We rent robot painting cells to contract paint shops. The cells move between sites, run double shifts and are cleaned by people who did not set them up. We need an electrostatic rotary bell atomizer for the robot's hollow wrist, to spray solvent-borne paint on car bodies and large parts.

Operators must change colours without opening the head, change the cup on the robot, and see a leaking seal before it does harm. Worn parts should be renewable in our own workshop. This is a premium product: uptime and finish matter more than purchase price.

Our robot programs fix the cup size and a spray axis 45° from the wrist's axis. The adapter has an 80 mm spigot, 3 mm high, six M5 threads on a 100 mm circle and a 6 mm pin midway between two of them. Its face can be ported to suit. Our cabinet supplies air to 6 bar, control air at 5 to 7 bar, paint to 8 bar, solvent to 6 bar and electrical power, and can hold interlocks.

The maker is a precision engineering firm with machining, grinding, sheet work and electronics assembly, and suppliers for castings, mouldings, plating and finishing.

| Need | Target or limit |
|---|---|
| Yearly volume | 100 |
| Cup | 65 mm, 70,000 rpm |
| Charging voltage | 80 kV |
| Liquid resistivity | 1 megohm cm or more |
| Paint flow at full speed | 450 cc/min |
| Pattern width | 150 to 400 mm |
| Wrist swing at full speed | 250 deg/s |
| Robot acceleration | 30 m/s² |
| Mass without hoses | 4 kg |
| Height above adapter | 450 mm |
| Reach from wrist axis | 150 mm |
| Width ahead of flange | 115 mm |
| Safety | EN 50176 |

---

**1. What the brief loads.** At 70,000 rpm (7,330 rad/s) the 65 mm rim runs at 238 m/s. Bringing 450 cc/min of paint at 1.1 kg/L to that speed takes 0.00825 kg/s × 0.0325² × 7,330 = 0.064 N m. Robot acceleration plus gravity is 40 m/s². On about 2 kg of head, 0.3 m above the rear plate, that makes 24 N m. The third load is electrical: 80 kV must stay away from an earthed wrist.

**2. Where the high voltage is made.** A generator in the cabinet would lighten the head, but its 80 kV cable would flex in the wrist all day. I put a cascade in the body, so only low voltage crosses the wrist. Six doubling stages on 6.7 kV peak give 6 × 2 × 6.7 = 80.4 kV. At 300 µA this sags by 12 kV, so the transformer must give (80 + 12) / (6 × 2) = 7.7 kV peak, with the cabinet holding the output at 80 kV; the sag has to be measured first, and the ratings of cascade and supply worked out anew. Six series resistors limit a short. Outer electrodes would charge the mist without charging the paint line, but they add width and foul easily, so the cup is charged directly.

**3. Keeping 80 kV from earth.** The flange and rear plate are earthed aluminium; sleeve, elbow, collar and manifold are acetal. The output socket sits in a greased tower. Even without grease, a spark must climb 28 mm of tower and drop 150 mm to the neck's dowels: 178 mm, or 4.5 kV/cm.

Paint conducts too. A straight 0.3 m tube of 3 mm bore, full of 1 megohm cm liquid, is 424 megohm; three would leak about 520 µA at 74 kV, more than the cascade's 300 µA. Each fluid line is therefore a 1.1 m coil, and the three leak about 145 µA. The coils wind round the cascade and inside five support rods, with 0.5 mm and 0.2 mm to spare, so they add no length.

**4. A spindle without oil.** A 25 mm ball bearing at this speed has a speed factor of 1.75 million mm·rpm, and its lubricant could reach the paint. Air bearings avoid both, at the price of constant clean air.

- The bronze journal bearing is 55 mm long, with two rows of eight 0.4 mm jets 35 mm apart.
- The 420 stainless shaft is ground to 24.956 mm. Chrome brings it to 24.976 mm, leaving a 12 µm film in a 25 mm bore.
- A 7 mm nozzle ring round a 6.976 mm wheel leaves 12 µm at each thrust face.

With a rotor inertia near 4 × 10⁻⁵ kg m², a 250 deg/s swing puts 4 × 10⁻⁵ × 7,330 × 4.36 = 1.3 N m on the journal. I estimate 1.7 N m with half the film left.

**5. Turning the cup.** An electric motor would need power at the cup's voltage. An air turbine needs only plastic hoses and drives the shaft directly. Three 1.5 × 2 mm nozzles pass about 13 g/s at 6 bar. With an estimated 315 m/s change of whirl at 22 mm radius, that gives 0.09 N m. Paint takes 0.064 and air-film drag about 0.010, so 0.016 N m is left for windage and hose losses, still to be worked out. A fourth, reversed nozzle brakes. Spent air returns by hose, so it does not chill the insulating body. An optical fibre reads four bright vanes on the wheel, so no signal wire reaches the charged spindle.

**6. Cup and shaping air.** The cup is 7075 aluminium: a thin rim would see 2,810 × 238² = 159 MPa, well below its yield of about 500 MPa; bending and thread stresses must be calculated too. A taper centres it and an M18 × 1 thread holds it. The deflector unscrews with its insert for cleaning. Forty-eight 0.6 mm jets total 13.6 mm², less than their 5 mm feed at 19.6 mm², so the feed does not starve them. With the shroud off, a 4 mm pin locks the shaft for a cup change. The cabinet keeps the cell's gate locked until the cup stands still and the head has discharged, and holds voltage, drive air and brake air off while it is open.

**7. Colour change at the head.** Valves behind the wrist would leave a 1.1 m coil, 7.8 cc of paint, between valve and cup. Three needle valves sit in the manifold just behind the spindle: paint, solvent and dump. The coil's old colour leaves through the dump valve with the head shut, but the buyer must confirm that the cabinet can rinse the paint line. A 14 mm piston round a 3 mm stem has 147 mm². At 5 bar it gives 73 N against a 47 N spring, so 26 N remains to overcome seal friction and open. Shut, the spring presses with 34 N, while 8 bar on the stem lifts with at most 5.7 N. Leakage between each needle's two seals goes to the open gap behind the grip ring, where it can be seen. A leaking feed seal or tube nut stays hidden until the feed tube's seat gets a weep groove and the body a leak sensor.

**8. A body that opens.** Five 10 mm rods of PBT-GF30 tie elbow to rear plate. If they carried all 24 N m as tension, the worst would take 2 × 24 / (5 × 0.033) = 290 N, or 10 MPa in its 6.2 mm stud neck. The sleeve takes side load where it fits over neck and elbow, takes torsion through dowels, and has 0.5 mm to grow. Five M5 screws release flange, plate and rods, and the sleeve slides off to expose the lines in the body.

**9. Making 100 a year.** Moulds and dies would not repay themselves.

- Flange, plate, rods, sleeve, collar, manifold, feed tube, spindle cases, air ring and cap, shroud, cup and valve parts: turned, then milled or drilled where needed.
- Elbow: turned inside, ball-milled outside.
- Cascade case: milled PBT-GF30, to which the potting resin bonds.
- Both bearings: shrunk in, then ground flush with their cases, so ring and wheel widths alone set end play.
- Shaft and wheel: hardened and ground; only the journal is chromed.
- Rotor and cup: balanced separately to G1, so cups interchange.
- Reflector: laser-cut. Springs: coiled from stainless wire.
- Bought: fittings, tubes, seals, screws, dowels, plugs and sockets, ball plunger, transformer, speed probe and resin. Seals wetted by paint are FFKM.

**10. Lines.** Fluids use 6 × 3 PTFE with flat-bottom nuts; drive and shaping air use 8 mm hose, bearing and brake air 6 mm, pilots 4 mm and exhaust 10 mm. A stiff high-voltage lead joins cascade to manifold. A pin and spring carry the voltage to the spindle.

**11. Assembly and service.**

1. Pot the cascade; fit rods and dowels to the elbow.
2. Build the valves into the manifold, add the feed tube and plug in the lines.
3. Pass the lines through the elbow; clamp the manifold with the collar.
4. Raise cascade and rear plate through the coils, plug in the high-voltage lead and connect the lines.
5. Slide on sleeve and flange; fit the rod screws.
6. Close the spindle, check that the rotor floats, and screw it down.
7. Fit air ring, cup and shroud.
8. Test leaks, speed, vibration, voltage and pattern.

**12. Check against the brief.**

| Target | Verdict |
|---|---|
| 65 mm cup | Met: 65 mm at the rim |
| 70,000 rpm with 450 cc/min | To be tested; 0.016 N m left for windage and hose losses; the coil's pressure drop needs the paint's viscosity |
| 80 kV | Missed in use: 80 kV only unloaded, an estimated 74 kV with the fluid lines full and 68 kV at 300 µA |
| 1 megohm cm liquid | Leakage calculated at 145 µA, or 157 µA at a steady 80 kV; to be tested |
| Pattern width | To be tested |
| 250 deg/s | 1.3 against an estimated 1.7 N m; to be tested |
| 30 m/s² | To be tested; 10 MPa of tension calculated in the rods, to which preload and creep must be added |
| 4 kg | 3.5 kg estimated; to be weighed |
| Height, reach, width | Met: 400, 135 and about 104 mm, against 450, 150 and 115 mm |
| Adapter and 45° axis | Met in plan: 80 mm recess, six holes on 100 mm, pin midway, 45° bend; the 3 mm recess needs a depth tolerance to clear the 3 mm spigot |
| Supply pressures | Valve forces suffice before seal friction; opening and leaks to be tested |
| Worn parts renewable in the customer's workshop | Met for seats, needles, seals, tip and cup; missed for the air bearings, which are ground in place: each head comes with a tested spare spindle, to be changed whole by its three M4 screws |
| EN 50176 | To be tested |
| 100 a year | Not shown: machine hours, with the 100 spare spindles, have to be worked out |
| Double shifts, moves, cleaning by others | Not shown; needs endurance, transport and cleaning trials |
| Cost | Not costed |

Some weak spots stay open. Water-borne paint would short the head through its earthed lines, so the cabinet must trip on overcurrent. Losing bearing air at speed makes the rotor touch, so the cabinet gives drive air only while bearing air is at pressure; chrome on bronze is there to survive a brief touch. The rotor coasts on after any interlock, so a reservoir behind a non-return valve must feed the bearings until it stands still; a timed run-down will give its size. The valves have no position sensors, so the cabinet must watch the flow. The dump valve's cap clears the collar by only 0.25 mm, and the rear plate has one 1.1 mm wall between the supply socket's well and the solvent port; both need a tolerance sum.

**13. Sagging voltage, coasting rotor, hidden leaks**

The model below still has the 6.7 kV transformer, its supplies don't include the air reservoir, and it lacks the feed tube's weep groove and the leak sensor. All of these hold up release.

design.py (build123d, millimetres) builds the pieces and their assembly, and ends with product, the parts list, where each made piece names the folder of its shop programs. Its other words: bodies: what moves as one, the first standing still; joins: how the copies of a body hold; joints: a tree, each at 0 in the pose drawn; stops: copies that meet at the end of a range; springs: their two ends; cables: drawn only; order: each copy with the way it comes from, and how far; show: about six seconds of the product at work; stands: false if it is held, hung or bolted down; mounted: what a wall, door or bench holds; part_of: the larger machine; in_place: wound, tied or threaded where it sits; yearly: how many are made in a year; spec: the ratings, loads, sizes and flows of such a product; drives: what moves each axis; tools: tool points with their payload; tolerances: datums, sizes and fits that matter, by piece. Part 1 of 3:

FILE: design.py
"""Electrostatic rotary bell atomizer for the hollow wrist of a painting robot: 65 mm cup, 70,000 rpm, 80 kV."""
import math

from build123d import *


# Fits, edges and threads
PLAY = 0.1  # pilots and spigots, off the shaft
PRESS, AIR_PRESS = 0.04, 0.08  # press fits, on the shaft; the wheel's outlasts its growth at full speed
FILM = 0.012  # air film of the journal and of each thrust face
CHROME = 0.01  # hard chrome on the journal
GROUND, SQUARE, FINE_TURNED = 0.003, 0.004, 0.008  # bands of the sizes and faces that set films and press fits
EDGE, SMALL_EDGE = 0.5, 0.3
POINT = 140  # drill points
COARSE = {2.5: 0.45, 3: 0.5, 4: 0.7, 5: 0.8, 6: 1, 8: 1.25}
G18, G18_PITCH = 9.73, 0.907  # ISO 228 G1/8
CLEAR = {2.5: 2.7, 3: 3.4, 4: 4.5, 5: 5.5}
COUNTERBORE = {3: 6, 4: 7.5, 5: 9.5}
HEAD_SINK = {3: 3.2, 4: 4.5, 5: 5.2}
GROOVE = {1: (1.4, 0.8), 1.5: (2.1, 1.2), 2: (2.8, 1.6)}  # O-ring cord: width and depth of its groove
RING_PITCH, RING_RELIEF = 1.5, 2.5  # threads of collar and shroud
DOWEL, DOWEL_L, DOWEL_SEAT, DOWEL_SLIP, DOWEL_CLEAR = 3, 10, 2.98, 3.05, 3.4

# Flange and neck
FLANGE_D, FLANGE_T, FLANGE_EDGE = 115, 12, 0.8
BOLTS, BOLT_CIRCLE, BOLT_FIRST, BOLT_D, BOLT_SINK = 6, 100, 13, 5.5, 9  # M5 screws of the wrist adapter
RECESS_D, RECESS_T, LOCATOR_D, LOCATOR_DEPTH = 80, 3, 6, 7  # H7 recess and pin hole for the adapter, as on an ISO 9409-1 face
LOCATOR_AT = BOLT_FIRST - 180 / BOLTS
NECK_D, NECK_TOP, NECK_ROOT = 87, 68, 1
NECK_BORE, NECK_END = 77, 78
WEB_T, WINDOW_D, WINDOW_LUG, WINDOW_KEY, WINDOW_ROUND = 8.5, 74, 13, 8, 4.5  # the web that carries the rear plate

# Body sleeve and elbow
BODY_D, SLEEVE_TOP, SLEEVE_FOOT_D, SLEEVE_TAPER = 98, 224, 93.5, 6
SLEEVE_L = SLEEVE_TOP - NECK_TOP
SPIGOT_D, SPIGOT_L, SLEEVE_SEALS, SLEEVE_GROOVE_D = NECK_D - 2 * PLAY, 12, (4.5, SLEEVE_L - 9.5), 89.9
SLEEVE_RING_AT, SLEEVE_RING_T = NECK_END - NECK_TOP + 0.5, 8  # the acetal has room to grow
KEYS, NOTCH_DEPTH = (94, 266), 5.3  # dowels that key the sleeve to neck and elbow, one way only
NECK_KEY_R, NECK_KEY_DEPTH, ELBOW_KEY_AT, ELBOW_KEY_PROUD = 41, 5, 3, 2.5
BEND, BEND_HEIGHT = 45, 265  # lean of the head, and where its axis meets the body's
ELBOW_LEG, ELBOW_ARM = BEND_HEIGHT - SLEEVE_TOP, 34
ELBOW_MID_D, ELBOW_END_D, BACK_R, CROOK_R = 100, 102, 50, 12
ELBOW_NOSE, ELBOW_THREAD, ELBOW_BORE, ELBOW_FLOOR_D = 9, 94, 76, 50
WAY_D, LOBE_D, LOBE_R, WAY_DEPTH = 50, 24, 26, 46  # way for the hoses, with a lobe between each two rods
LUG_AT, LUG_DEPTH = (0, -41.7), 6  # dowel that clocks the manifold

# Rear plate and support rods
PLATE_T, CASE_SINK, CASE_POCKET_R = 14, 6, 1.5
PLATE_TOP = RECESS_T + PLATE_T
RODS, ROD_R, ROD_D, STUD_D, STUD_L, ROD_TAP, ROD_FOOT_D, ROD_FOOT_L = 5, 33, 10, 8, 18.5, 16, 8, 3
ROD_FIRST, STUD_NECK, STUD_NECK_L, STUD_TAP = 180 / RODS, 6.2, 2.5, STUD_L + 2
ROD_L = SLEEVE_TOP - SPIGOT_L - PLATE_TOP
ROD_FLATS, ROD_FLATS_AT, ROD_FLATS_L = 8, 30, 12
ROD_SCREW_L, CASE_SCREW_L = 20, 12
INLET_R = 29
SOCKET_AT, SOCKET_THREAD, SOCKET_PITCH, SOCKET_WELL, SOCKET_SINK = (-3, 17.8), 10, 0.75, 14, 4  # IEC 61076-2-104 M8 socket
SOCKET_PINS, SOCKET_TAIL, SOCKET_FACE, SOCKET_CUP = 2.5, 12, 3, 3
COUPLER_AT, EARTH_AT = (0, -17), (-11, 15.5)
TAG_HOLE, TAG_RING, TAG_T, TAG_BEND, TAG_TAIL, TAG_WIDE, TAG_EYE, TAG_ANGLE = 3.2, 5.5, 0.3, 4.5, 7.5, 3, 1.4, 90

# Cascade
CASE_W, CASE_T, CASE_L, CASE_EDGE, CASE_FOOT, CASE_HEAD, CASE_CORNER = 37, 23, 192, 1, 14, 5, 3.5
CASE_FLOOR, LEDGE, LEDGE_END, PAD = 3, 3, 2.5, 8  # the board lies on a ledge at its head and on two pads at its foot
CASE_SCREWS, CASE_TAP, LEAD_D, LEAD_Y = [(-9, -2), (9, -2)], 9.5, 5, 2
TROUGH_W, TROUGH_L = 33.5, CASE_L - CASE_FOOT - CASE_HEAD
RESIN_GAP, SLOT_W = 1, 1.6  # the resin runs under the board along both its edges and through its slots
BOARD_L, BOARD_W, BOARD_T = TROUGH_L - 1, TROUGH_W - 2 * RESIN_GAP, 1.6
BOARD_HOLES, BOARD_SCREW_L = [(4, -12), (4, 12)], 6
BOARD_INLET, BOARD_OUTLET, TRANSFORMER_AT = (5.5, 0), (BOARD_L - 3.5, -9), (26, 0)
TRANSFORMER_L, TRANSFORMER_W, TRANSFORMER_H = 30, 30, 14
STAGES, STAGE_PITCH, FIRST_STAGE, COLUMN, SOLDER = 6, 12, 49, 12.2, 1.4
CAPACITORS = [(FIRST_STAGE + STAGE_PITCH * k / 2, -COLUMN if k % 2 else COLUMN) for k in range(2 * STAGES)]
DIODES = [(x + STAGE_PITCH / 4, 0) for x, _ in CAPACITORS]
LIMITER_STEP, LIMITER_COUNT = 7.5, 6
LIMITERS = [(DIODES[-1][0] + LIMITER_STEP * (k + 1), 0) for k in range(LIMITER_COUNT)]
BOARD_SLOTS = [(x + step / 2, length) for row, step, length in ((DIODES, STAGE_PITCH / 2, 10), (LIMITERS, LIMITER_STEP, 20)) for x, _ in row[:-1]]
MONITORS_AT, DIVIDER_AT, DIVIDER_L, DIVIDER_W = (19.5, 0), (76, 0), 90, 5
OUTPUT_THREAD, OUTPUT_L, OUTPUT_FLANGE, OUTPUT_SLOT = 6, 10, 2, 1  # 4 mm banana socket in the case's head
TOWER_D, TOWER_L, TOWER_BORE, TOWER_FUNNEL = 15, 30, 8.5, 1.5  # insulating well round socket and plug

# Collar
COLLAR_L, COLLAR_CREASE, COLLAR_D, COLLAR_FRONT_D, COLLAR_FACE_D, COLLAR_BEVEL = 33.3, 15, 103, 96, 91, 2
COLLAR_BORE, COLLAR_MOUTH = 91.9, 84  # what weeps from a valve comes out at its mouth
SEAM = 0.2  # left to the elbow, so that the collar bears on the manifold

# Manifold
MANIFOLD_D, MANIFOLD_SHOULDER, MANIFOLD_T, MANIFOLD_L, SHROUD_THREAD = 90, 29, 30, 48, 82
MANIFOLD_SEAL, MANIFOLD_RELIEF = 3, 4
HOLDER_D, HOLDER_T, HOLDER_SEAT, HOLDER_SINK, HOLDER_SCREWS, HOLDER_SCREW_L = 24, 4.6, 2.6, 6, [(0, -8), (0, 8)], 10
PLUNGER_AT, PLUNGER_D, PLUNGER_L, PLUNGER_COLLAR, PLUNGER_COLLAR_T, PLUNGER_BALL = (8.3, 0), 4, 5, 4.6, 0.9, 3
FEED_BORE, SEAL_ROOM = 3, 2.9  # the face seals sit tight in their pockets, and stay there
PORT_R = 29  # circle of the spindle's air ports and screws
AIR = {"drive": (322, 5), "shaping": (248, 5), "bearing": (285, 3), "brake": (220, 3)}  # angle, bore
EXHAUSTS, EXHAUST_D, EXHAUST_W, EXHAUST_SLOT = (105, 128), 7, 6, 8
MOUNT_FIRST, CLOSE_FIRST = 30, 60
MOUNT_L, MOUNT_SEAT, CLOSE_L = 40, 14, 20
DOWEL_R, DOWEL_ANGLES, SPINDLE_DOWEL_L, DOWEL_REACH = 31.5, (45, 204), 35, 14  # they enter before the speed probe does, and fit no port
WASHER_D, WASHER_T = 7, 1  # bonded seals keep the shaping air out of the mounting screws' holes
FIBRE_AT, CONTACT_AT, STEM_D, STEM_HOLE, PROBE_HOLE = (0, -20.5), (-2.5, 16), 3, 3.2, 4
CONTACT_HEAD_D, CONTACT_HEAD_L, CONTACT_FLATS, CONTACT_THREAD_L, PLUG_PIN, PLUG_PIN_L, PLUG_L = 8, 12, 7, 14, 4, 9, 12
CONTACT_SPRING = {"wire": 0.3, "outer": 2.8, "active_coils": 7, "free_length": 8, "fitted_length": 6}
CONTACT_SPIGOT, CONTACT_SPIGOT_L = CONTACT_SPRING["outer"] - 2 * CONTACT_SPRING["wire"] + PRESS, 0.8  # grips the spring's end coil

# Valves, each measured outward from its seat
VALVE_LEVEL, STROKE = 19, 2
VALVES = {"paint": (7.5, 0, 0), "solvent": (-7.5, 0, 180), "dump": (10, 8.5, 90)}  # seat x, y, and the way it faces
SEAT_D, SEAT_MOUTH, SEAT_POINT, SEAT_L, SEAT_NOSE, SEAT_THREAD, SEAT_PITCH, SEAT_DEPTH = 2, 3.5, 118, 4.5, 1, 5, 0.5, 7
CHAMBER_D, CHAMBER_L, FLUID_PORT, FLUID_D = 5.2, 5.5, 3.7, 3
NEEDLE_D, NEEDLE_TIP, PACKING_D, PACKING_L, LANTERN_L, LANTERN_GROOVE = 3, 1.2, 6.4, 2.5, 2.7, 1
GLAND_AT = CHAMBER_L + 2 * PACKING_L + LANTERN_L
WEEP_AT, WEEP_D, WEEP_W, WEEP_DEPTH, WEEP_R = CHAMBER_L + PACKING_L + LANTERN_L / 2, 2, 4, 1.2, 32.8
WEEPS = {"paint": 0, "solvent": 166, "dump": 80}  # angles at which their grooves leave the manifold's front face
FINE_PITCH, THREAD_NOSE, TAP_LEAD = 1, 2, 1.6  # the tap's lead, in pitches
GLAND_THREAD, GLAND_PITCH, GLAND_L, GLAND_NOSE, GLAND_PINS, GLAND_PIN_D = 10, 0.75, 5, 1.4, 6.2, 1.5
PISTON_D, PISTON_AT, PISTON_T, PISTON_SEAL, PILOT_PORT, PILOT_D = 14, 18.8, 3.7, 0.8, 18.5, 2
PISTON_FLOOR = 11.3  # its sliding seal is squeezed less than a still one
PULL_THREAD, PULL_L, PULL_NECK, PULL_NECK_L = 3, 5.5, 2.3, 2  # a stub to draw the needle by
CAP_AT = PISTON_AT + PISTON_T + STROKE
CAP_THREAD, CAP_L, CAP_PINS, CAP_PIN_D = 17, 9, 12.4, 1.5
SPRING_POCKET, CAP_POCKET = 9.4, 8
VALVE_SPRING = {"wire": 1.1, "outer": 9, "active_coils": 4, "free_length": 15.3, "fitted_length": STROKE + CAP_POCKET}

# Feed tube and fluid tip
FEED_L, FEED_D, FEED_STEP = 69, 9, 33
TIP_THREAD, TIP_THREAD_L, TIP_BODY_L, TIP_FLATS, TIP_NOSE_D, TIP_L, TIP_BORE, TIP_ORIFICE, TIP_LAND = 5, 7, 4, 7, 3.5, 15.5, 2, 1.2, 3.5
TIP_NECK, TIP_SEAL_D = 4, 5.6  # an O-ring on the neck keeps paint out of the shaft

# Spindle
SPINDLE_D, BACK_T, BACK_BORE, BACK_EDGE, RING_T, RING_BORE = 70, 9, 12, 1.2, 7, 48.5
HOUSING_L, NOSE_D, NOSE_L, NOSE_BORE, HOUSING_SEAL, NOSE_SEAL = 40, 48, 17, 29, 35.5, 11.5
RING_SCREWS, RING_SCREW_L, RING_SCREW_AT, NOSE_GROOVE_W, NOSE_GROOVE_D = 3, 4, 6.5, 3.2, 46.4  # they hold the air ring, and charge it
GUTTER_R, GUTTER_W, GUTTER_DEPTH = 19.5, 3, 7  # gathers the turbine's spent air
DOWEL_DEPTH = 6
BEARING_D, BEARING_L, JOURNAL_D, GALLERY_D, GALLERY_W = 34, 55, 25, 29, 18.5
GALLERIES, JET_ROWS, FEEDS = (3, 30.5), (11, 46), (9.5, 32.5)
JETS, JET_D, THRUST_JET_R = 8, 0.4, 15.2
THRUST_RELIEF_D, THRUST_RELIEF_L, CORNER_VENT, CORNER_VENT_AT = 26.5, 2.5, 1.5, 1.5  # air from between thrust face and journal leaves through the shaft
THRUST_L, THRUST_BORE, THRUST_GALLERY, THRUST_GALLERY_W = 7.5, 22.5, 2, 2.5
BACK_FEED = BACK_T - THRUST_L + THRUST_GALLERY + THRUST_GALLERY_W / 2
PLUG_D, PLUG_SINK, PLUG_TAP = 3, 0.3, 4.2
LOCK_AT, LOCK_D = 26, 4.2  # with the shroud off, a 4 mm pin holds the shaft here while the cup is changed
CHAMBER_W, CHAMBER_DEPTH, NOZZLES, NOZZLE_STEP, NOZZLE_W, NOZZLE_DEPTH, NOZZLE_AIM = 6, 4.5, 3, 26, 1.5, 2, 21.5
WHEEL_D, WHEEL_T, WHEEL_BORE, WHEEL_BACK, WHEEL_FRONT = 48, RING_T - 2 * FILM, 21, 1.8, 0.2
BLADES, BLADE_H, BLADE_ROOT_D, PASSAGE_W, PASSAGE_R, PASSAGE_SWEEP = 30, 3, 40, 2, 3, 110
REFLECTOR_D, REFLECTOR_HUB, REFLECTOR_T, SECTORS = 46, 37, 0.5, 4
SHAFT_TAIL, SHAFT_BORE, SHAFT_L, RELIEF_D, RELIEF_L, UNDERCUT = 2, 16.5, 66, 24, 5, 1.1
SEAT_END = SHAFT_TAIL + RING_T - FILM
SHAFT_D = JOURNAL_D - 2 * (FILM + CHROME)  # the journal as ground, under its chrome
TAPER_D, TAPER_END_D, TAPER_L, CUP_THREAD, CUP_THREAD_L = 22, 19, 8, 18, 9  # the cup's seat: taper and M18 x 1

# Shroud with its fluted grip ring
GRIP_D, GRIP_L, GRIP_ROUND, WAIST_D, WAIST_AT = 90, 16, 5, 77.5, 40
BAND_D, BAND_AT, BAND_END_D, BAND_END, SHROUD_L, MOUTH_D = 76.5, 62.5, 73, 72.5, 75, 68
FLUTES, FLUTE_FIRST, FLUTE_BALL, FLUTE_DEPTH, FLUTE_FROM, FLUTE_TO = 36, 3, 4, 0.6, 3, 14
SHROUD_THREAD_L, SHROUD_CONE_END, SHROUD_LIP = 12, 30, 70.5

# Air cap and air ring
AIR_CAP_L, AIR_CAP_BEVEL, AIR_FACE_D = 16, 2.5, 62
AIR_CAP_STEP, AIR_CAP_SEAL, AIR_RIM_D, AIR_RIM_T, AIR_FACE_T = 9, 3, 64, 4, 2
AIR_RING_L, AIR_RING_D, AIR_RING_SKIRT, AIR_THROAT, AIR_THROAT_D, AIR_MOUTH_D = 23, 56, 14, 16, 30, 48
SHAPING_JETS, SHAPING_R, SHAPING_D = 48, 29.5, 0.6
JET_LEAN = 8  # against the cup's turning

# Bell cup, measured from the end of its hub
CUP_D, CUP_L, LIP_D, LIP_DROP, RIM_LAND, BACK_KNEE = 65, 38, 62, 0.8, 0.4, (44, 26)
DISH_D, DISH_AT, DISH_ROUND, WELL_D, WELL_AT = 49.5, 30.8, 4, 24, 29.2
DEFLECTOR_D, DEFLECTOR_T = 22, 4
DEFLECTOR_CONE = 0.8  # splits the stream
HUB_D, HUB_L, HUB_BORE, HUB_PROUD, WELL_KNEE = 25, 20, 13, 0.5, (23.4, 26)
INSERT_AT, INSERT_D, INSERT_T, INSERT_THREAD, INSERT_TAIL, DRIVER_SLOT = 19, 20, 4.5, 12, 6.5, 1.5
INSERT_BORE, INSERT_MOUTH, PINS, PIN_R, PIN_D, PIN_L, PAINT_GAP = 5, 8, 3, 7.3, 2, 8, 1

# Round push-in fittings with an inner hexagon, by tube: thread, pitch, thread length, body, height, bore
FITTINGS = {4: (5, 0.8, 4, 8, 15, 2.5), 6: (6, 1, 5, 9.8, 17, 3), 8: (G18, G18_PITCH, 6, 13.8, 19, 5), 10: (12, 1, 6, 15, 21, 8)}
FLUID_TUBE, NUT_THREAD, NUT_THREAD_L, NUT_REACH, NUT_D, NUT_H = 6, 10, 7, 10, 11.5, 10  # tube nuts of the fluid lines
FIBRE_D, FIBRE_NUT, FIBRE_NUT_L, FIBRE_TAIL, FIBRE_GAP, PROBE_THREAD_L = 2.2, 8, 4, 10, 0.7, 10
COIL_R, COIL_PITCH, COIL_TURNS, COIL_FROM, COIL_SWEEP = 24.8, 18.9, 6, 72, 32  # the fluids' long way from earth, three starts
COILS = {"solvent": (84, 150), "dump": (60, 70), "paint": (-12, -2)}  # angles at which each enters and leaves, from the lowest start up

# Stations along the head, from the bend
S_MANIFOLD = ELBOW_ARM
S_BACK = S_MANIFOLD + MANIFOLD_T
S_RING = S_BACK + BACK_T
S_HOUSING = S_RING + RING_T
S_SHAFT = S_RING - SHAFT_TAIL
S_FEED = S_BACK - HOLDER_SINK
S_NOSE = S_HOUSING + HOUSING_L + NOSE_L
S_AIR_RING = S_NOSE - AIR_RING_SKIRT
S_RING_SCREW = S_HOUSING + HOUSING_L + RING_SCREW_AT
S_AIR_CAP = S_AIR_RING + AIR_RING_L - AIR_CAP_L
S_SHROUD = S_AIR_CAP + AIR_CAP_STEP - SHROUD_LIP
S_CUP = S_SHAFT + SHAFT_L - TAPER_L - CUP_THREAD_L
S_INSERT = S_CUP + INSERT_AT

HEAD = Pos(0, 0, BEND_HEIGHT) * Rot(0, BEND, 0)
UPRIGHT = Rot(0, -BEND, 0)  # the body's axes as the head has them
ELBOW_FOOT = UPRIGHT * Pos(0, 0, -ELBOW_LEG - SPIGOT_L)
FLIP = Rot(180, 0, 0)
BOARD_IN_CASE = Location(Plane((0, CASE_FLOOR + LEDGE - CASE_T / 2, CASE_FOOT + (TROUGH_L - BOARD_L) / 2), x_dir=(0, 0, 1), z_dir=(0, 1, 0)))
ON_FLOOR = (Align.CENTER, Align.CENTER, Align.MIN)
HANGING = (Align.CENTER, Align.CENTER, Align.MAX)


def polar(r, angle):
    return r * math.cos(math.radians(angle)), r * math.sin(math.radians(angle))


def radial(angle, r, z):
    """A place on a round piece, its z pointing outward."""
    return Rot(0, 0, angle) * Pos(r, 0, z) * Rot(0, 90, 0)


def valve_place(name):
    x, y, facing = VALVES[name]
    return Pos(x, y) * radial(facing, 0, VALVE_LEVEL)


def valve_port(name, along):
    p = (valve_place(name) * Pos(0, 0, along)).position
    return p.X, p.Y


ROD_ANGLES = [ROD_FIRST + 360 * k / RODS for k in range(RODS)]
SPINDLE_DOWELS = [polar(DOWEL_R, angle) for angle in DOWEL_ANGLES]
EXHAUST_HOLES = [polar(PORT_R, angle) for angle in EXHAUSTS]
EXHAUST_AT = tuple(sum(pair) / 2 for pair in zip(*EXHAUST_HOLES))

# The lines: tube, place on the rear plate, place on the manifold, colour
LINES = {
    **{name: (FLUID_TUBE, polar(INLET_R, COILS[name][0]), valve_port(name, FLUID_PORT), "white plastic") for name in VALVES},
    "paint pilot": (4, polar(INLET_R, 13), valve_port("paint", PILOT_PORT), "yellow plastic"),
    "solvent pilot": (4, polar(INLET_R, 161), valve_port("solvent", PILOT_PORT), "yellow plastic"),
    "dump pilot": (4, (9.5, 16), valve_port("dump", PILOT_PORT), "yellow plastic"),
    "brake": (6, polar(INLET_R, 203), polar(PORT_R, AIR["brake"][0]), "red plastic"),
    "shaping": (8, polar(INLET_R, 229), polar(PORT_R, AIR["shaping"][0]), "grey plastic"),
    "bearing": (6, polar(INLET_R, 275), polar(PORT_R, AIR["bearing"][0]), "green plastic"),
    "drive": (8, polar(INLET_R, 301), polar(PORT_R, AIR["drive"][0]), "blue plastic"),
    "exhaust": (10, polar(INLET_R, 135), EXHAUST_AT, "black plastic"),
}


class Round(float):
    """A corner's radius, where a plain number is its chamfer."""


def section(*corners):
    """The half section of a turned piece, from corners (diameter, z) or (diameter, z, chamfer or Round)."""
    with BuildSketch() as half:
        Polygon(*[(c[0] / 2, c[1]) for c in corners], align=None)
        for d, z, size in (c for c in corners if len(c) == 3):
            corner = half.vertices().sort_by_distance((d / 2, z))[0]
            (fillet if isinstance(size, Round) else chamfer)(corner, size)
    return Plane.XZ * half.sketch


def groove(d, z, width, floor_d):
    """The four corners of a groove that begins at z; a negative width runs the other way."""
    return (d, z), (floor_d, z), (floor_d, z + width), (d, z + width)


def seal_groove(d, z, cord):
    width, depth = GROOVE[cord]
    return groove(d, z, width, d - 2 * depth)


def point_length(d, angle=POINT):
    return d / 2 / math.tan(math.radians(angle / 2))


def drilled(d, depth):
    """A blind hole with its drill's point, down from z = 0."""
    with BuildPart() as hole:
        revolve(section((0, 0), (d, 0), (d, -depth), (0, -depth - point_length(d))), Axis.Z)
    return hole.part


def ream_drill(d):
    return round((d - 0.15) * 20) / 20


def reamed(d, depth):
    """A blind reamed hole, drilled 1 deeper, down from z = 0."""
    with BuildPart() as hole:
        add(drilled(ream_drill(d), depth + 1))
        Cylinder(d / 2, depth, align=HANGING)
    return hole.part


def tap_drill(d, pitch):
    return round((d - pitch) * 20) / 20


def tapped(d, depth, pitch=None):
    """A blind thread, drilled three pitches deeper, down from z = 0."""
    pitch = pitch or COARSE[d]
    core, floor = tap_drill(d, pitch), depth + 3 * pitch
    with BuildPart() as hole:
        revolve(section((0, 0), (d, 0), (d, -depth), (core, -depth), (core, -floor), (0, -floor - point_length(core))), Axis.Z)
    return hole.part


def fitting_port(tube):
    thread, pitch, length = FITTINGS[tube][:3]
    return tapped(thread, length + 2, pitch)


def fluid_port():
    """The tube's end seats on its flat floor, so that no pocket keeps old colour."""
    core, end = tap_drill(NUT_THREAD, FINE_PITCH), 1.5 * FINE_PITCH - NUT_REACH
    with BuildPart() as port:
        revolve(section((0, 0), (NUT_THREAD, 0), (NUT_THREAD, end), (core, end), (core, -NUT_REACH), (0, -NUT_REACH)), Axis.Z)
    return port.part


def line_port(name):
    return fluid_port() if name in VALVES else fitting_port(LINES[name][0])


def line_bore(name):
    return FLUID_D if name in VALVES else FITTINGS[LINES[name][0]][5]


# ---- Body


def window(play=0):
    """The opening in the flange's web: a lug stands in it under each rod, and a key lets the rear plate in one way only"""
    with BuildSketch() as opening:
        Circle(WINDOW_D / 2 - play)
        with PolarLocations(ROD_R, RODS, ROD_FIRST):
            Circle(WINDOW_LUG / 2 + play, mode=Mode.SUBTRACT)
        with Locations((NECK_BORE / 2, 0)):
            Circle(WINDOW_KEY / 2 + play, mode=Mode.SUBTRACT)
        fillet(opening.vertices().filter_by(lambda v: abs(math.hypot(v.X, v.Y) - WINDOW_D / 2 + play) < 0.01), WINDOW_ROUND - play)
    return opening.sketch


def flange_blank():
    web, core = RECESS_T + WEB_T, 2 * ROD_R - WINDOW_LUG - 1
    return section((RECESS_D, 0, EDGE), (FLANGE_D, 0, EDGE), (FLANGE_D, FLANGE_T, FLANGE_EDGE), (SPIGOT_D, FLANGE_T, Round(NECK_ROOT)), (SPIGOT_D, NECK_END, 0.6),
                   (NECK_BORE, NECK_END, EDGE), (NECK_BORE, web), (core, web), (core, RECESS_T), (RECESS_D, RECESS_T))


def make_flange():
    """It goes on last, over the piped rear plate; the rod screws pass through its lugs."""
    with BuildPart() as flange:
        revolve(flange_blank(), Axis.Z)
        extrude(window(), RECESS_T + WEB_T, mode=Mode.SUBTRACT)
        with Locations((0, 0, FLANGE_T)), PolarLocations(BOLT_CIRCLE / 2, BOLTS, BOLT_FIRST):
            Cylinder(BOLT_D / 2, FLANGE_T, align=HANGING, mode=Mode.SUBTRACT)
            Cone(0, BOLT_SINK / 2, BOLT_SINK / 2, align=HANGING, mode=Mode.SUBTRACT)
        with Locations(*[Pos(*polar(ROD_R, angle), RECESS_T) * FLIP for angle in ROD_ANGLES]):
            CounterBoreHole(CLEAR[5] / 2, COUNTERBORE[5] / 2, HEAD_SINK[5], WEB_T)
        with Locations(Pos(polar(BOLT_CIRCLE / 2, LOCATOR_AT)) * FLIP):
            add(reamed(LOCATOR_D, LOCATOR_DEPTH), mode=Mode.SUBTRACT)
        with Locations(*[(*polar(NECK_KEY_R, angle), NECK_END) for angle in KEYS]):
            add(reamed(DOWEL_SEAT, NECK_KEY_DEPTH + 0.5), mode=Mode.SUBTRACT)
    return flange.part


def plate_blank():
    boss, pilot = WINDOW_D - 4 * PLAY, NECK_BORE - PLAY
    return section((0, 0), (boss, 0, EDGE), (boss, WEB_T), (pilot, WEB_T, EDGE), (pilot, PLATE_T, EDGE), (0, PLATE_T))


def case_pocket(corner=CASE_POCKET_R):
    with BuildSketch(Plane.XY.offset(PLATE_T)) as pocket:
        RectangleRounded(CASE_W + 2 * PLAY, CASE_T + 2 * PLAY, corner)
    return pocket.sketch


def make_rear_plate():
    """Its underside fills the flange's window, and meets the O-rings of the wrist adapter"""
    with BuildPart() as plate:
        revolve(plate_blank(), Axis.Z)
        with BuildSketch():
            Circle(WINDOW_D / 2)
            add(window(2 * PLAY), mode=Mode.SUBTRACT)
        extrude(amount=WEB_T, mode=Mode.SUBTRACT)
        extrude(case_pocket(), -CASE_SINK, mode=Mode.SUBTRACT)
        with Locations((0, 0, PLATE_T)), PolarLocations(ROD_R, RODS, ROD_FIRST):
            CounterBoreHole(CLEAR[5] / 2, ROD_FOOT_D / 2, ROD_FOOT_L + SMALL_EDGE, PLATE_T - WEB_T)
        with Locations(*[Pos(at) * FLIP for at in CASE_SCREWS]):
            CounterBoreHole(CLEAR[4] / 2, COUNTERBORE[4] / 2, HEAD_SINK[4])
        with Locations(Pos(SOCKET_AT) * FLIP):
            CounterBoreHole(SOCKET_THREAD / 2, SOCKET_WELL / 2, SOCKET_SINK)
        for name, (_, at, *_) in LINES.items():
            with Locations((*at, PLATE_T)):
                add(line_port(name), mode=Mode.SUBTRACT)
                Hole(line_bore(name) / 2)
        with Locations((*COUPLER_AT, PLATE_T)):
            add(fitting_port(4), mode=Mode.SUBTRACT)
            Hole(FITTINGS[4][5] / 2)
        with Locations((*EARTH_AT, PLATE_T)):
            add(tapped(3, 7), mode=Mode.SUBTRACT)
    return plate.part


def make_support_rod():
    """Glass-filled polyester, which neither takes up water nor tracks."""
    foot = ROD_FOOT_D - 2 * PLAY
    with BuildPart() as rod:
        revolve(section((0, -ROD_FOOT_L), (foot, -ROD_FOOT_L, EDGE), (foot, 0), (ROD_D, 0), (ROD_D, ROD_L, SMALL_EDGE), (STUD_NECK, ROD_L), (STUD_NECK, ROD_L + STUD_NECK_L),
                        (STUD_D, ROD_L + STUD_NECK_L), (STUD_D, ROD_L + STUD_L, 1), (0, ROD_L + STUD_L)), Axis.Z)
        with Locations(Pos(0, 0, -ROD_FOOT_L) * FLIP):
            add(tapped(5, ROD_TAP), mode=Mode.SUBTRACT)
        with Locations((0, 0, ROD_FLATS_AT)), GridLocations(0, ROD_FLATS + ROD_D, 1, 2):
            Box(ROD_D, ROD_D, ROD_FLATS_L, align=ON_FLOOR, mode=Mode.SUBTRACT)
    return rod.part


def notch(angle, r):
    """Takes a dowel, and is open to the bore; r is the middle of its round end"""
    with BuildSketch() as slot:
        with Locations(Rot(0, 0, angle) * Pos(r - DOWEL, 0)):
            SlotCenterToCenter(2 * DOWEL, DOWEL_SLIP)
    return slot.sketch


NECK_NOTCH_R, ELBOW_NOTCH_R = NECK_KEY_R + SMALL_EDGE, SPIGOT_D / 2 + ELBOW_KEY_PROUD


def make_body_sleeve():
    """Keyed to neck and elbow, it carries the wrist's torque to the head. With the flange off it slides down, and lays the hoses open."""
    width, ring_end = GROOVE[2][0], SLEEVE_RING_AT + SLEEVE_RING_T
    lower, upper = (groove(NECK_D, z + width, -width, SLEEVE_GROOVE_D) for z in SLEEVE_SEALS)
    with BuildPart() as sleeve:
        revolve(section((NECK_D, 0, EDGE), (SLEEVE_FOOT_D, 0, EDGE), (BODY_D, SLEEVE_TAPER), (BODY_D, SLEEVE_L, SMALL_EDGE), (NECK_D, SLEEVE_L, EDGE), *upper,
                        (NECK_D, ring_end), (NECK_BORE, ring_end, 2), (NECK_BORE, SLEEVE_RING_AT, EDGE), (NECK_D, SLEEVE_RING_AT), *lower), Axis.Z)
        for angle in KEYS:
            extrude(Pos(0, 0, SLEEVE_RING_AT) * notch(angle, NECK_NOTCH_R), NOTCH_DEPTH, mode=Mode.SUBTRACT)
            extrude(Pos(0, 0, SLEEVE_L) * notch(angle, ELBOW_NOTCH_R), -NOTCH_DEPTH, mode=Mode.SUBTRACT)
    return sleeve.part


def elbow_skin(steps=24):
    """Ellipses that span from the round back to the crook, lofted from the sleeve to the collar."""
    lean = math.tan(math.radians(BEND / 2))
    with BuildLine() as back:
        FilletPolyline((UPRIGHT * Pos(-BODY_D / 2, 0, -ELBOW_LEG)).position, (-ELBOW_MID_D / 2, 0, -ELBOW_MID_D / 2 * lean), (-ELBOW_END_D / 2, 0, ELBOW_ARM), radius=BACK_R)
    with BuildLine() as crook:
        FilletPolyline((UPRIGHT * Pos(BODY_D / 2, 0, -ELBOW_LEG)).position, (BODY_D / 2, 0, BODY_D / 2 * lean), (ELBOW_END_D / 2, 0, ELBOW_ARM), radius=CROOK_R)
    with BuildPart() as skin:
        for k in range(steps + 1):
            a, b = back.wire() @ (k / steps), crook.wire() @ (k / steps)
            with BuildSketch(Plane((a + b) / 2, x_dir=b - a, z_dir=(b - a).cross(Vector(0, 1, 0)))):
                Ellipse((b - a).length / 2, min((b - a).length, BODY_D + (ELBOW_END_D - BODY_D) * k / steps) / 2)
        loft()
    return skin.part


def hose_way():
    with BuildSketch() as way:
        Circle(WAY_D / 2)
        with PolarLocations(LOBE_R, RODS):
            Circle(LOBE_D / 2)
        fillet(way.vertices().filter_by(lambda v: abs(math.hypot(v.X, v.Y) - WAY_D / 2) < 0.01), 2)
    return way.sketch


def elbow_room():
    end, floor = ELBOW_ARM + ELBOW_NOSE, -math.sqrt(ELBOW_BORE**2 - ELBOW_FLOOR_D**2) / 2
    with BuildSketch() as room:
        with BuildLine():
            Polyline((ELBOW_FLOOR_D / 2, floor), (0, floor), (0, end), (ELBOW_BORE / 2 + EDGE, end), (ELBOW_BORE / 2, end - 1), (ELBOW_BORE / 2, 0))
            RadiusArc((ELBOW_BORE / 2, 0), (ELBOW_FLOOR_D / 2, floor), ELBOW_BORE / 2)
        make_face()
    return Plane.XZ * room.sketch


def elbow_nose():
    end, relief = ELBOW_ARM + ELBOW_NOSE, ELBOW_THREAD - RING_RELIEF
    return section((0, ELBOW_ARM), (relief, ELBOW_ARM), (relief, ELBOW_ARM + RING_RELIEF), (ELBOW_THREAD, ELBOW_ARM + RING_RELIEF), (ELBOW_THREAD, end, 1), (0, end))


def elbow_key(angle):
    """The mouth of a dowel's hole in the elbow's spigot."""
    return ELBOW_FOOT * radial(angle, SPIGOT_D / 2, SPIGOT_L - ELBOW_KEY_AT)


def make_elbow():
    """Its origin is the bend, and its z the head's axis."""
    with BuildPart() as elbow:
        add(elbow_skin())
        revolve(elbow_nose(), Axis.Z)
        revolve(ELBOW_FOOT * section((0, 0), (SPIGOT_D, 0, 1), (SPIGOT_D, SPIGOT_L), (0, SPIGOT_L)), Axis(ELBOW_FOOT))
        revolve(elbow_room(), Axis.Z, mode=Mode.SUBTRACT)
        extrude(ELBOW_FOOT * hose_way(), WAY_DEPTH, mode=Mode.SUBTRACT)
        with Locations(ELBOW_FOOT * FLIP), PolarLocations(ROD_R, RODS, ROD_FIRST):
            add(tapped(STUD_D, STUD_TAP), mode=Mode.SUBTRACT)
        with Locations((*LUG_AT, ELBOW_ARM + ELBOW_NOSE)):
            add(reamed(DOWEL_SEAT, LUG_DEPTH + 0.5), mode=Mode.SUBTRACT)
        with Locations(*[elbow_key(angle) for angle in KEYS]):
            add(reamed(DOWEL_SEAT, DOWEL_L - ELBOW_KEY_PROUD + 0.5), mode=Mode.SUBTRACT)
    return elbow.part


def make_collar():
    lip, relief = MANIFOLD_SHOULDER - SEAM, ELBOW_THREAD + 0.5
    with BuildPart() as collar:
        revolve(section((ELBOW_THREAD, 0), (ELBOW_END_D, 0, SMALL_EDGE), (COLLAR_D, COLLAR_CREASE), (COLLAR_FRONT_D, COLLAR_L - COLLAR_BEVEL), (COLLAR_FACE_D, COLLAR_L),
                        (COLLAR_MOUTH, COLLAR_L, EDGE), (COLLAR_MOUTH, lip, SMALL_EDGE), (COLLAR_BORE, lip), (COLLAR_BORE, ELBOW_NOSE + 3), (relief, ELBOW_NOSE + 3),
                        (relief, ELBOW_NOSE), (ELBOW_THREAD, ELBOW_NOSE)), Axis.Z)
    return collar.part


# ---- Cascade


def trough():
    """The case's opening as it stands on its foot, its length along z."""
    with BuildSketch() as opening:
        with Locations((0, CASE_FOOT + TROUGH_L / 2)):
            RectangleRounded(TROUGH_W, TROUGH_L, CASE_CORNER)
    return Plane.XZ.offset(-CASE_T / 2) * opening.sketch


def cellar():
    """The room under the board: as wide as the trough, and between the two pads at its foot."""
    with BuildSketch() as room:
        with Locations((0, CASE_FOOT + PAD)):
            RectangleRounded(TROUGH_W, TROUGH_L - PAD - LEDGE_END, CASE_CORNER, align=(Align.CENTER, Align.MIN))
            RectangleRounded(TROUGH_W - 2 * PAD, 2 * PAD, CASE_CORNER)
    return Plane.XZ.offset(-CASE_T / 2) * room.sketch


def case_outline():
    with BuildSketch() as outline:
        Rectangle(CASE_W, CASE_T)
        chamfer(outline.vertices(), CASE_EDGE)
    return outline.sketch


def make_cascade_case():
    """Glass-filled polyester, to which the resin bonds. The output lies at the bottom of its tower, in dielectric grease."""
    with BuildPart() as case:
        extrude(case_outline(), CASE_L)
        tower = Pos(0, LEAD_Y, CASE_L)
        revolve(tower * section((TOWER_BORE, 0), (TOWER_D, 0), (TOWER_D, TOWER_L, EDGE), (TOWER_BORE, TOWER_L, TOWER_FUNNEL)), Axis(tower))
        extrude(trough(), CASE_T - CASE_FLOOR - LEDGE, mode=Mode.SUBTRACT)
        extrude(cellar(), CASE_T - CASE_FLOOR, mode=Mode.SUBTRACT)
        with Locations(*[BOARD_IN_CASE * Pos(at) for at in BOARD_HOLES]):
            Cylinder(2.5 / 2, CASE_FLOOR + LEDGE, align=HANGING, mode=Mode.SUBTRACT)
        with Locations(*[Pos(at) * FLIP for at in CASE_SCREWS]):
            add(tapped(4, CASE_TAP), mode=Mode.SUBTRACT)
        with Locations((0, LEAD_Y, CASE_L)):
            Cylinder(OUTPUT_THREAD / 2, CASE_HEAD, align=HANGING, mode=Mode.SUBTRACT)
    return case.part


def make_cascade_board():
    with BuildPart() as board:
        with BuildSketch():
            RectangleRounded(BOARD_L, BOARD_W, CASE_CORNER, align=(Align.MIN, Align.CENTER))
            with Locations(*BOARD_HOLES):
                Circle(CLEAR[2.5] / 2, mode=Mode.SUBTRACT)
            for x, length in BOARD_SLOTS:
                with Locations((x, 0)):
                    SlotOverall(length, SLOT_W, rotation=90, mode=Mode.SUBTRACT)
        extrude(amount=BOARD_T)
    return board.part


def make_transformer():
    with BuildPart() as transformer:
        with BuildSketch(Plane.XY.offset(3)):  # ferrite core
            Rectangle(TRANSFORMER_L, TRANSFORMER_W)
        extrude(amount=TRANSFORMER_H - 5)
        Box(TRANSFORMER_L - 8, TRANSFORMER_W - 8, TRANSFORMER_H, align=ON_FLOOR)  # windings
        with GridLocations(TRANSFORMER_L - 4, 0, 2, 1):  # pin rails
            Box(4, TRANSFORMER_W - 2, 3, align=ON_FLOOR)
    return transformer.part


def make_potting():
    """It is poured under vacuum, and fills both sides of the board as one block. A plug that stands on J1 while it sets leaves a well."""
    with BuildPart() as potting:
        extrude(trough(), CASE_T - CASE_FLOOR - LEDGE)
        extrude(cellar(), CASE_T - CASE_FLOOR)
        with Locations((0, LEAD_Y, CASE_L)):
            Cylinder(OUTPUT_THREAD / 2, OUTPUT_L, align=HANGING, mode=Mode.SUBTRACT)
        with Locations(BOARD_IN_CASE):
            add(make_cascade_board(), mode=Mode.SUBTRACT)
            with Locations((*TRANSFORMER_AT, BOARD_T)):
                add(make_transformer(), mode=Mode.SUBTRACT)
            with Locations(*BOARD_HOLES):
                Cylinder(2.3, BOARD_T + 2.5, align=ON_FLOOR, mode=Mode.SUBTRACT)
            for places, length, width, below, above in (
                    ([BOARD_INLET], 7, 15.2, SOLDER, CASE_T), ([MONITORS_AT], 16, 18, 2.6, 0), (CAPACITORS, 11, 5.2, SOLDER, 11.5), (DIODES, 3.8, 17.6, SOLDER, 4),
                    (LIMITERS, 6.2, 28, SOLDER, 6.6), ([BOARD_OUTLET], 3, 3, SOLDER, 0), ([DIVIDER_AT], DIVIDER_L + 4, DIVIDER_W + 0.4, SOLDER, 0)):  # the parts' rooms
                with Locations(*[(x, y, -below) for x, y in places]):
                    Box(length, width, below + BOARD_T + above, align=ON_FLOOR, mode=Mode.SUBTRACT)
    return potting.part


# ---- Manifold and valves


SEAT_TOP = point_length(SEAT_MOUTH - SEAT_D, SEAT_POINT)


def valve_bore():
    """The stepped bore of one valve, from the floor under its seat outward."""
    cylinder, mouth = GLAND_AT + GLAND_L, CAP_AT + CAP_L
    seat_core, gland_core, cap_core = SEAT_THREAD - SEAT_PITCH, GLAND_THREAD - GLAND_PITCH, CAP_THREAD - FINE_PITCH
    seat_lead, gland_lead, cap_lead = TAP_LEAD * SEAT_PITCH - SEAT_L, GLAND_AT + TAP_LEAD * GLAND_PITCH, CAP_AT + TAP_LEAD * FINE_PITCH
    with BuildPart() as bore:
        revolve(section((0, -SEAT_L), (seat_core, -SEAT_L), (seat_core, seat_lead), (SEAT_THREAD, seat_lead), (SEAT_THREAD, SEAT_TOP), (CHAMBER_D, SEAT_TOP), (CHAMBER_D, CHAMBER_L),
                        (PACKING_D, CHAMBER_L), (PACKING_D, GLAND_AT, EDGE), (gland_core, GLAND_AT), (gland_core, gland_lead), (GLAND_THREAD, gland_lead),
                        (GLAND_THREAD, cylinder), (PISTON_D, cylinder), (PISTON_D, CAP_AT, SMALL_EDGE), (cap_core, CAP_AT), (cap_core, cap_lead), (CAP_THREAD, cap_lead),
                        (CAP_THREAD, mouth), (CAP_THREAD + 0.5, mouth), (CAP_THREAD + 0.5, mouth + 6), (0, mouth + 6)), Axis.Z)
        add(drilled(SEAT_D, SEAT_DEPTH))
    return bore.part


def weep_lines():
    """What passes a needle's seal rises to the front face, and runs along a groove and through the wall to the open gap behind the grip ring."""
    return [(valve_port(name, WEEP_AT), polar(WEEP_R, angle)) for name, angle in WEEPS.items()]


def weep_outlets():
    return [radial(angle, (SHROUD_THREAD - RING_RELIEF) / 2, MANIFOLD_T + WEEP_DEPTH) for angle in WEEPS.values()]


def exhaust_slot():
    with BuildSketch(Plane.XY.offset(MANIFOLD_T)) as slot:
        SlotCenterPoint(EXHAUST_AT, EXHAUST_HOLES[0], EXHAUST_D)
    return slot.sketch


def manifold_blank():
    pilot, relief, well = ELBOW_BORE - PLAY, SHROUD_THREAD - RING_RELIEF, MANIFOLD_T - HOLDER_SINK
    return section((0, 0), (pilot, 0, EDGE), *seal_groove(pilot, MANIFOLD_SEAL, 2), (pilot, ELBOW_NOSE), (MANIFOLD_D, ELBOW_NOSE, EDGE),
                   (MANIFOLD_D, MANIFOLD_SHOULDER, EDGE), (relief, MANIFOLD_SHOULDER), (relief, MANIFOLD_SHOULDER + MANIFOLD_RELIEF),
                   (SHROUD_THREAD, MANIFOLD_SHOULDER + MANIFOLD_RELIEF), (SHROUD_THREAD, MANIFOLD_L, 1), (SPINDLE_D, MANIFOLD_L, EDGE), (SPINDLE_D, MANIFOLD_T),
                   (HOLDER_D, MANIFOLD_T, EDGE), (HOLDER_D, well), (0, well))


def make_manifold():
    well = MANIFOLD_T - HOLDER_SINK
    with BuildPart() as manifold:
        revolve(manifold_blank(), Axis.Z)
        with Locations(*[valve_place(name) for name in VALVES]):
            add(valve_bore(), mode=Mode.SUBTRACT)
        for name in VALVES:  # fluid and pilot ports from behind, the weep from the front
            for along, d, bore in ((FLUID_PORT, FLUID_D, FLUID_D), (PILOT_PORT, PILOT_D, PISTON_D)):
                with Locations(Pos(valve_port(name, along)) * FLIP):
                    add(drilled(d, VALVE_LEVEL - bore / 2 + 1), mode=Mode.SUBTRACT)
            with Locations((*valve_port(name, WEEP_AT), MANIFOLD_T)):
                add(drilled(WEEP_D, MANIFOLD_T - VALVE_LEVEL - PACKING_D / 2 + 1), mode=Mode.SUBTRACT)
        with BuildSketch(Plane.XY.offset(MANIFOLD_T)):
            for start, end in weep_lines():
                SlotCenterPoint((Vector(start) + Vector(end)) / 2, start, WEEP_W)
        extrude(amount=-WEEP_DEPTH, mode=Mode.SUBTRACT)
        with Locations(*weep_outlets()):
            Cylinder(WEEP_D / 2, (SHROUD_THREAD - SPINDLE_D) / 2, align=HANGING, mode=Mode.SUBTRACT)
        for name, (_, _, at, _) in LINES.items():
            with Locations(Pos(at) * FLIP):
                add(line_port(name), mode=Mode.SUBTRACT)
        for angle, d in AIR.values():  # air ports, each with the pocket of its seal
            with Locations((*polar(PORT_R, angle), MANIFOLD_T)):
                CounterBoreHole(d / 2, (d + SEAL_ROOM) / 2, GROOVE[1.5][1])
        extrude(exhaust_slot(), -EXHAUST_SLOT, mode=Mode.SUBTRACT)  # gathers both exhausts for one hose
        with Locations(EXHAUST_AT):
            Hole(line_bore("exhaust") / 2)
        with Locations(FIBRE_AT, CONTACT_AT):
            Hole(STEM_HOLE / 2)
        with Locations(Pos(FIBRE_AT) * FLIP):
            add(tapped(5, PROBE_THREAD_L + 2), mode=Mode.SUBTRACT)
        with Locations(Pos(CONTACT_AT) * FLIP):
            add(tapped(6, CONTACT_THREAD_L + 2), mode=Mode.SUBTRACT)
        with Locations(Pos(*LUG_AT, ELBOW_NOSE) * FLIP):
            add(drilled(DOWEL + 2 * PLAY, DOWEL_L - LUG_DEPTH + 1), mode=Mode.SUBTRACT)
        with Locations((0, 0, MANIFOLD_T)):
            with PolarLocations(PORT_R, 3, MOUNT_FIRST):
                add(tapped(4, 10.5), mode=Mode.SUBTRACT)
            with Locations(*SPINDLE_DOWELS):
                add(drilled(DOWEL_CLEAR, DOWEL_REACH), mode=Mode.SUBTRACT)
        with Locations((0, 0, well)):  # seat of the feed tube
            add(drilled(FEED_BORE, well - VALVE_LEVEL + 1.5), mode=Mode.SUBTRACT)
            Cylinder((FEED_BORE + SEAL_ROOM) / 2, GROOVE[1.5][1], align=HANGING, mode=Mode.SUBTRACT)
            with Locations(*HOLDER_SCREWS):
                add(tapped(3, 8.5), mode=Mode.SUBTRACT)
    return manifold.part


def make_valve_seat():
    """The wear part: a 2 mm hexagon key screws it down on the bore's floor, and takes it out again."""
    nose = SEAT_THREAD - SEAT_PITCH - PLAY
    with BuildPart() as seat:
        revolve(section((SEAT_D, -SEAT_L), (nose, -SEAT_L), (nose, SEAT_NOSE - SEAT_L), (SEAT_THREAD, SEAT_NOSE + SMALL_EDGE - SEAT_L), (SEAT_THREAD, SEAT_TOP), (SEAT_MOUTH, SEAT_TOP), (SEAT_D, 0)), Axis.Z)
        with BuildSketch():
            RegularPolygon(SEAT_D / 2, 6, major_radius=False)
        extrude(amount=SEAT_L, both=True, mode=Mode.SUBTRACT)
    return seat.part


def make_valve_needle():
    """Its origin is the seat."""
    piston, top = PISTON_D - PLAY, PISTON_AT + PISTON_T
    tip, shoulder = -point_length(SEAT_D - NEEDLE_TIP, SEAT_POINT), point_length(NEEDLE_D - SEAT_D, SEAT_POINT)
    with BuildPart() as needle:
        revolve(section((0, tip), (NEEDLE_TIP, tip), (NEEDLE_D, shoulder), (NEEDLE_D, PISTON_AT, Round(0.4)), (piston, PISTON_AT, 0.2),
                        *groove(piston, PISTON_AT + PISTON_SEAL, GROOVE[1.5][0], PISTON_FLOOR), (piston, top, 0.2), (PULL_NECK, top), (PULL_NECK, top + PULL_NECK_L),
                        (PULL_THREAD, top + PULL_NECK_L), (PULL_THREAD, top + PULL_L, SMALL_EDGE), (0, top + PULL_L)), Axis.Z)
    return needle.part


def make_lantern_ring():
    """Stands between the needle's two seals, and leads what passes either to the weep hole."""
    outside, bore = PACKING_D - PLAY, NEEDLE_D + 2 * PLAY
    with BuildPart() as ring:
        revolve(section((bore, 0), (outside, 0), *groove(outside, (LANTERN_L - LANTERN_GROOVE) / 2, LANTERN_GROOVE, outside - 0.8), (outside, LANTERN_L), (bore, LANTERN_L)), Axis.Z)
        with Locations(radial(0, 0, LANTERN_L / 2)):
            Hole(0.4)
    return ring.part


def make_valve_gland():
    nose, bore = GLAND_THREAD - 1.2, NEEDLE_D + PLAY
    with BuildPart() as gland:
        revolve(section((bore, 0), (nose, 0, SMALL_EDGE), (nose, GLAND_NOSE), (GLAND_THREAD, GLAND_NOSE), (GLAND_THREAD, GLAND_L, SMALL_EDGE), (bore, GLAND_L)), Axis.Z)
        with Locations((0, 0, GLAND_L)), PolarLocations(GLAND_PINS / 2, 2, 90):  # for a pin spanner
            add(drilled(GLAND_PIN_D, 2), mode=Mode.SUBTRACT)
    return gland.part


def make_valve_cap():
    nose = CAP_THREAD - 1.4
    with BuildPart() as cap:
        revolve(section((SPRING_POCKET, 0), (nose, 0, 0.2), (nose, THREAD_NOSE), (CAP_THREAD, THREAD_NOSE), (CAP_THREAD, CAP_L, EDGE), (0, CAP_L), (0, CAP_POCKET), (SPRING_POCKET, CAP_POCKET)), Axis.Z)
        with PolarLocations(CAP_PINS / 2, 2, 90):  # for a pin spanner; they vent the spring's room
            Hole(CAP_PIN_D / 2)
    return cap.part


def coil(spring):
    with BuildPart() as tube:
        with BuildSketch():
            Circle(spring["outer"] / 2)
            Circle(spring["outer"] / 2 - spring["wire"], mode=Mode.SUBTRACT)
        extrude(amount=spring["fitted_length"])
    return tube.part


def make_valve_spring():
    return coil(VALVE_SPRING)


def make_contact_spring():
    return coil(CONTACT_SPRING)

def make_contact_pin():
    """Takes the cascade's plug behind the manifold, and a spring to the spindle's back cap."""
    end, neck = MANIFOLD_T - CONTACT_SPRING["fitted_length"], 4.6
    with BuildPart() as pin:
        revolve(section((0, -CONTACT_HEAD_L), (CONTACT_HEAD_D, -CONTACT_HEAD_L, SMALL_EDGE), (CONTACT_HEAD_D, 0, SMALL_EDGE), (neck, 0), (neck, THREAD_NOSE), (6, THREAD_NOSE),
                        (6, CONTACT_THREAD_L, 0.7), (STEM_D, CONTACT_THREAD_L), (STEM_D, end), (CONTACT_SPIGOT, end), (CONTACT_SPIGOT, end + CONTACT_SPIGOT_L, 0.2),
                        (0, end + CONTACT_SPIGOT_L)), Axis.Z)
        with Locations(Pos(0, 0, -CONTACT_HEAD_L) * FLIP):
            add(reamed(PLUG_PIN, PLUG_PIN_L + 0.5), mode=Mode.SUBTRACT)  # 4 mm banana socket
        with Locations((0, 0, -CONTACT_HEAD_L)), GridLocations(0, CONTACT_FLATS + CONTACT_HEAD_D, 1, 2):
            Box(CONTACT_HEAD_D, CONTACT_HEAD_D, 5, align=ON_FLOOR, mode=Mode.SUBTRACT)
    return pin.part


def make_feed_tube():
    """A plunger in its foot bears on the back cap, so that tube and tip stand at the cup's voltage and no spark crosses to them."""
    with BuildPart() as tube:
        revolve(section((FEED_BORE, 0), (HOLDER_D - PLAY / 2, 0, EDGE), (HOLDER_D - PLAY / 2, HOLDER_T, SMALL_EDGE), (FEED_D, HOLDER_T, Round(0.4)), (FEED_D, FEED_L, SMALL_EDGE),
                        (TIP_SEAL_D, FEED_L, SMALL_EDGE), (TIP_SEAL_D, FEED_L - THREAD_NOSE), (FEED_BORE, FEED_L - THREAD_NOSE)), Axis.Z)
        with Locations((0, 0, FEED_L)):
            add(drilled(tap_drill(TIP_THREAD, COARSE[TIP_THREAD]), FEED_L - FEED_STEP), mode=Mode.SUBTRACT)
            Cylinder(TIP_THREAD / 2, TIP_THREAD_L + 2, align=HANGING, mode=Mode.SUBTRACT)
        with Locations(*[(*at, HOLDER_T) for at in HOLDER_SCREWS]):
            CounterBoreHole(CLEAR[3] / 2, COUNTERBORE[3] / 2, HOLDER_T - HOLDER_SEAT, HOLDER_T)
        with Locations(PLUNGER_AT):
            Hole((PLUNGER_D - PRESS / 2) / 2)
    return tube.part


def make_fluid_tip():
    with BuildPart() as tip:
        revolve(section((TIP_ORIFICE, -TIP_THREAD_L), (TIP_THREAD, -TIP_THREAD_L, EDGE), (TIP_THREAD, -THREAD_NOSE), (TIP_NECK, -THREAD_NOSE), (TIP_NECK, 0), (FEED_D, 0, SMALL_EDGE),
                        (FEED_D, TIP_BODY_L, EDGE), (TIP_NOSE_D, TIP_BODY_L), (TIP_NOSE_D, TIP_L, EDGE), (TIP_ORIFICE, TIP_L)), Axis.Z)
        with Locations(Pos(0, 0, -TIP_THREAD_L) * FLIP):
            add(drilled(TIP_BORE, TIP_THREAD_L + TIP_L - TIP_LAND), mode=Mode.SUBTRACT)
        with Locations((0, 0, 1)), GridLocations(0, TIP_FLATS + FEED_D, 1, 2):
            Box(FEED_D, FEED_D, TIP_BODY_L, align=ON_FLOOR, mode=Mode.SUBTRACT)
    return tip.part


# ---- Spindle


def stack_holes(*ports):
    """What passes straight through a plate of the spindle: screws, dowels, exhaust and the ports named."""
    with BuildSketch() as holes:
        with PolarLocations(PORT_R, 3, MOUNT_FIRST):
            Circle(CLEAR[4] / 2)
        with PolarLocations(PORT_R, 3, CLOSE_FIRST):
            Circle(CLEAR[3] / 2)
        with Locations(*SPINDLE_DOWELS):
            Circle(DOWEL_SLIP / 2)
        with Locations(*EXHAUST_HOLES):
            Circle(EXHAUST_D / 2)
        for angle, d in (AIR[name] for name in ports):
            with Locations(polar(PORT_R, angle)):
                Circle(d / 2)
    return holes.sketch


def feed_drilling():
    """Leads bearing air from the port's gallery in to a bearing; a set screw shuts its mouth."""
    with BuildPart() as drilling:
        Cylinder(PLUG_D / 2, PLUG_TAP, align=HANGING)
        Cylinder(tap_drill(PLUG_D, COARSE[PLUG_D]) / 2, (SPINDLE_D - BEARING_D) / 2 + 1, align=HANGING)
    return drilling.part


def make_back_cap():
    """Its rear chamfer is the gutter that joins the weep grooves to their outlets."""
    outside, floor = SPINDLE_D - PLAY, BACK_T - THRUST_L
    with BuildPart() as cap:
        revolve(section((BACK_BORE, 0, SMALL_EDGE), (outside, 0, BACK_EDGE), (outside, BACK_T, SMALL_EDGE), (BEARING_D, BACK_T, SMALL_EDGE), (BEARING_D, floor), (BACK_BORE, floor)), Axis.Z)
        extrude(stack_holes(*AIR), BACK_T, mode=Mode.SUBTRACT)
        with PolarLocations(PORT_R, 3, CLOSE_FIRST):
            Cylinder(COUNTERBORE[3] / 2, HEAD_SINK[3], align=ON_FLOOR, mode=Mode.SUBTRACT)
        with Locations(FIBRE_AT):
            Hole(PROBE_HOLE / 2)
        with Locations(radial(AIR["bearing"][0], SPINDLE_D / 2, BACK_FEED)):
            add(feed_drilling(), mode=Mode.SUBTRACT)
    return cap.part


def make_thrust_bearing():
    """It is shrunk in against the back cap's floor; then its face and the cap's are ground as one."""
    outside = BEARING_D + PRESS
    with BuildPart() as bearing:
        revolve(section((THRUST_BORE, 0, SMALL_EDGE), (outside, 0, EDGE), *groove(outside, THRUST_GALLERY, THRUST_GALLERY_W, GALLERY_D), (outside, THRUST_L),
                        (THRUST_BORE, THRUST_L, (THRUST_RELIEF_D - THRUST_BORE) / 2)), Axis.Z)
        with Locations((0, 0, THRUST_L)), PolarLocations(THRUST_JET_R, JETS):
            Cylinder(JET_D / 2, THRUST_L - THRUST_GALLERY - THRUST_GALLERY_W, align=HANGING, mode=Mode.SUBTRACT)
    return bearing.part


def nozzle_lines():
    """Each nozzle from its chamber into the bore: three with the turning, and the brake against it."""
    swing = math.degrees(math.acos(NOZZLE_AIM / PORT_R))
    starts = [(AIR["drive"][0] + k * NOZZLE_STEP, 1) for k in range(NOZZLES)] + [(AIR["brake"][0], -1)]
    return [(polar(PORT_R, angle), polar(NOZZLE_AIM, angle + way * swing)) for angle, way in starts]


def air_chamber():
    with BuildSketch() as chamber:
        with BuildLine(mode=Mode.PRIVATE):
            middle = CenterArc((0, 0), PORT_R, AIR["drive"][0], (NOZZLES - 1) * NOZZLE_STEP)
        SlotArc(middle, CHAMBER_W)
    return Pos(0, 0, RING_T) * chamber.sketch


def make_nozzle_ring():
    """Its ground thickness sets the rotor's end play."""
    outside = SPINDLE_D - PLAY
    with BuildPart() as ring:
        revolve(section((RING_BORE, 0), (outside, 0, SMALL_EDGE), (outside, RING_T, SMALL_EDGE), (RING_BORE, RING_T)), Axis.Z)
        extrude(stack_holes(*AIR), RING_T, mode=Mode.SUBTRACT)
        extrude(air_chamber(), -CHAMBER_DEPTH, mode=Mode.SUBTRACT)
        with BuildSketch(Plane.XY.offset(RING_T)):
            for start, end in nozzle_lines():
                SlotCenterPoint((Vector(start) + Vector(end)) / 2, start, NOZZLE_W)
        extrude(amount=-NOZZLE_DEPTH, mode=Mode.SUBTRACT)
    return ring.part


def exhaust_lines():
    return [(polar(GUTTER_R + GUTTER_W - 1, angle), polar(PORT_R, angle)) for angle in EXHAUSTS]
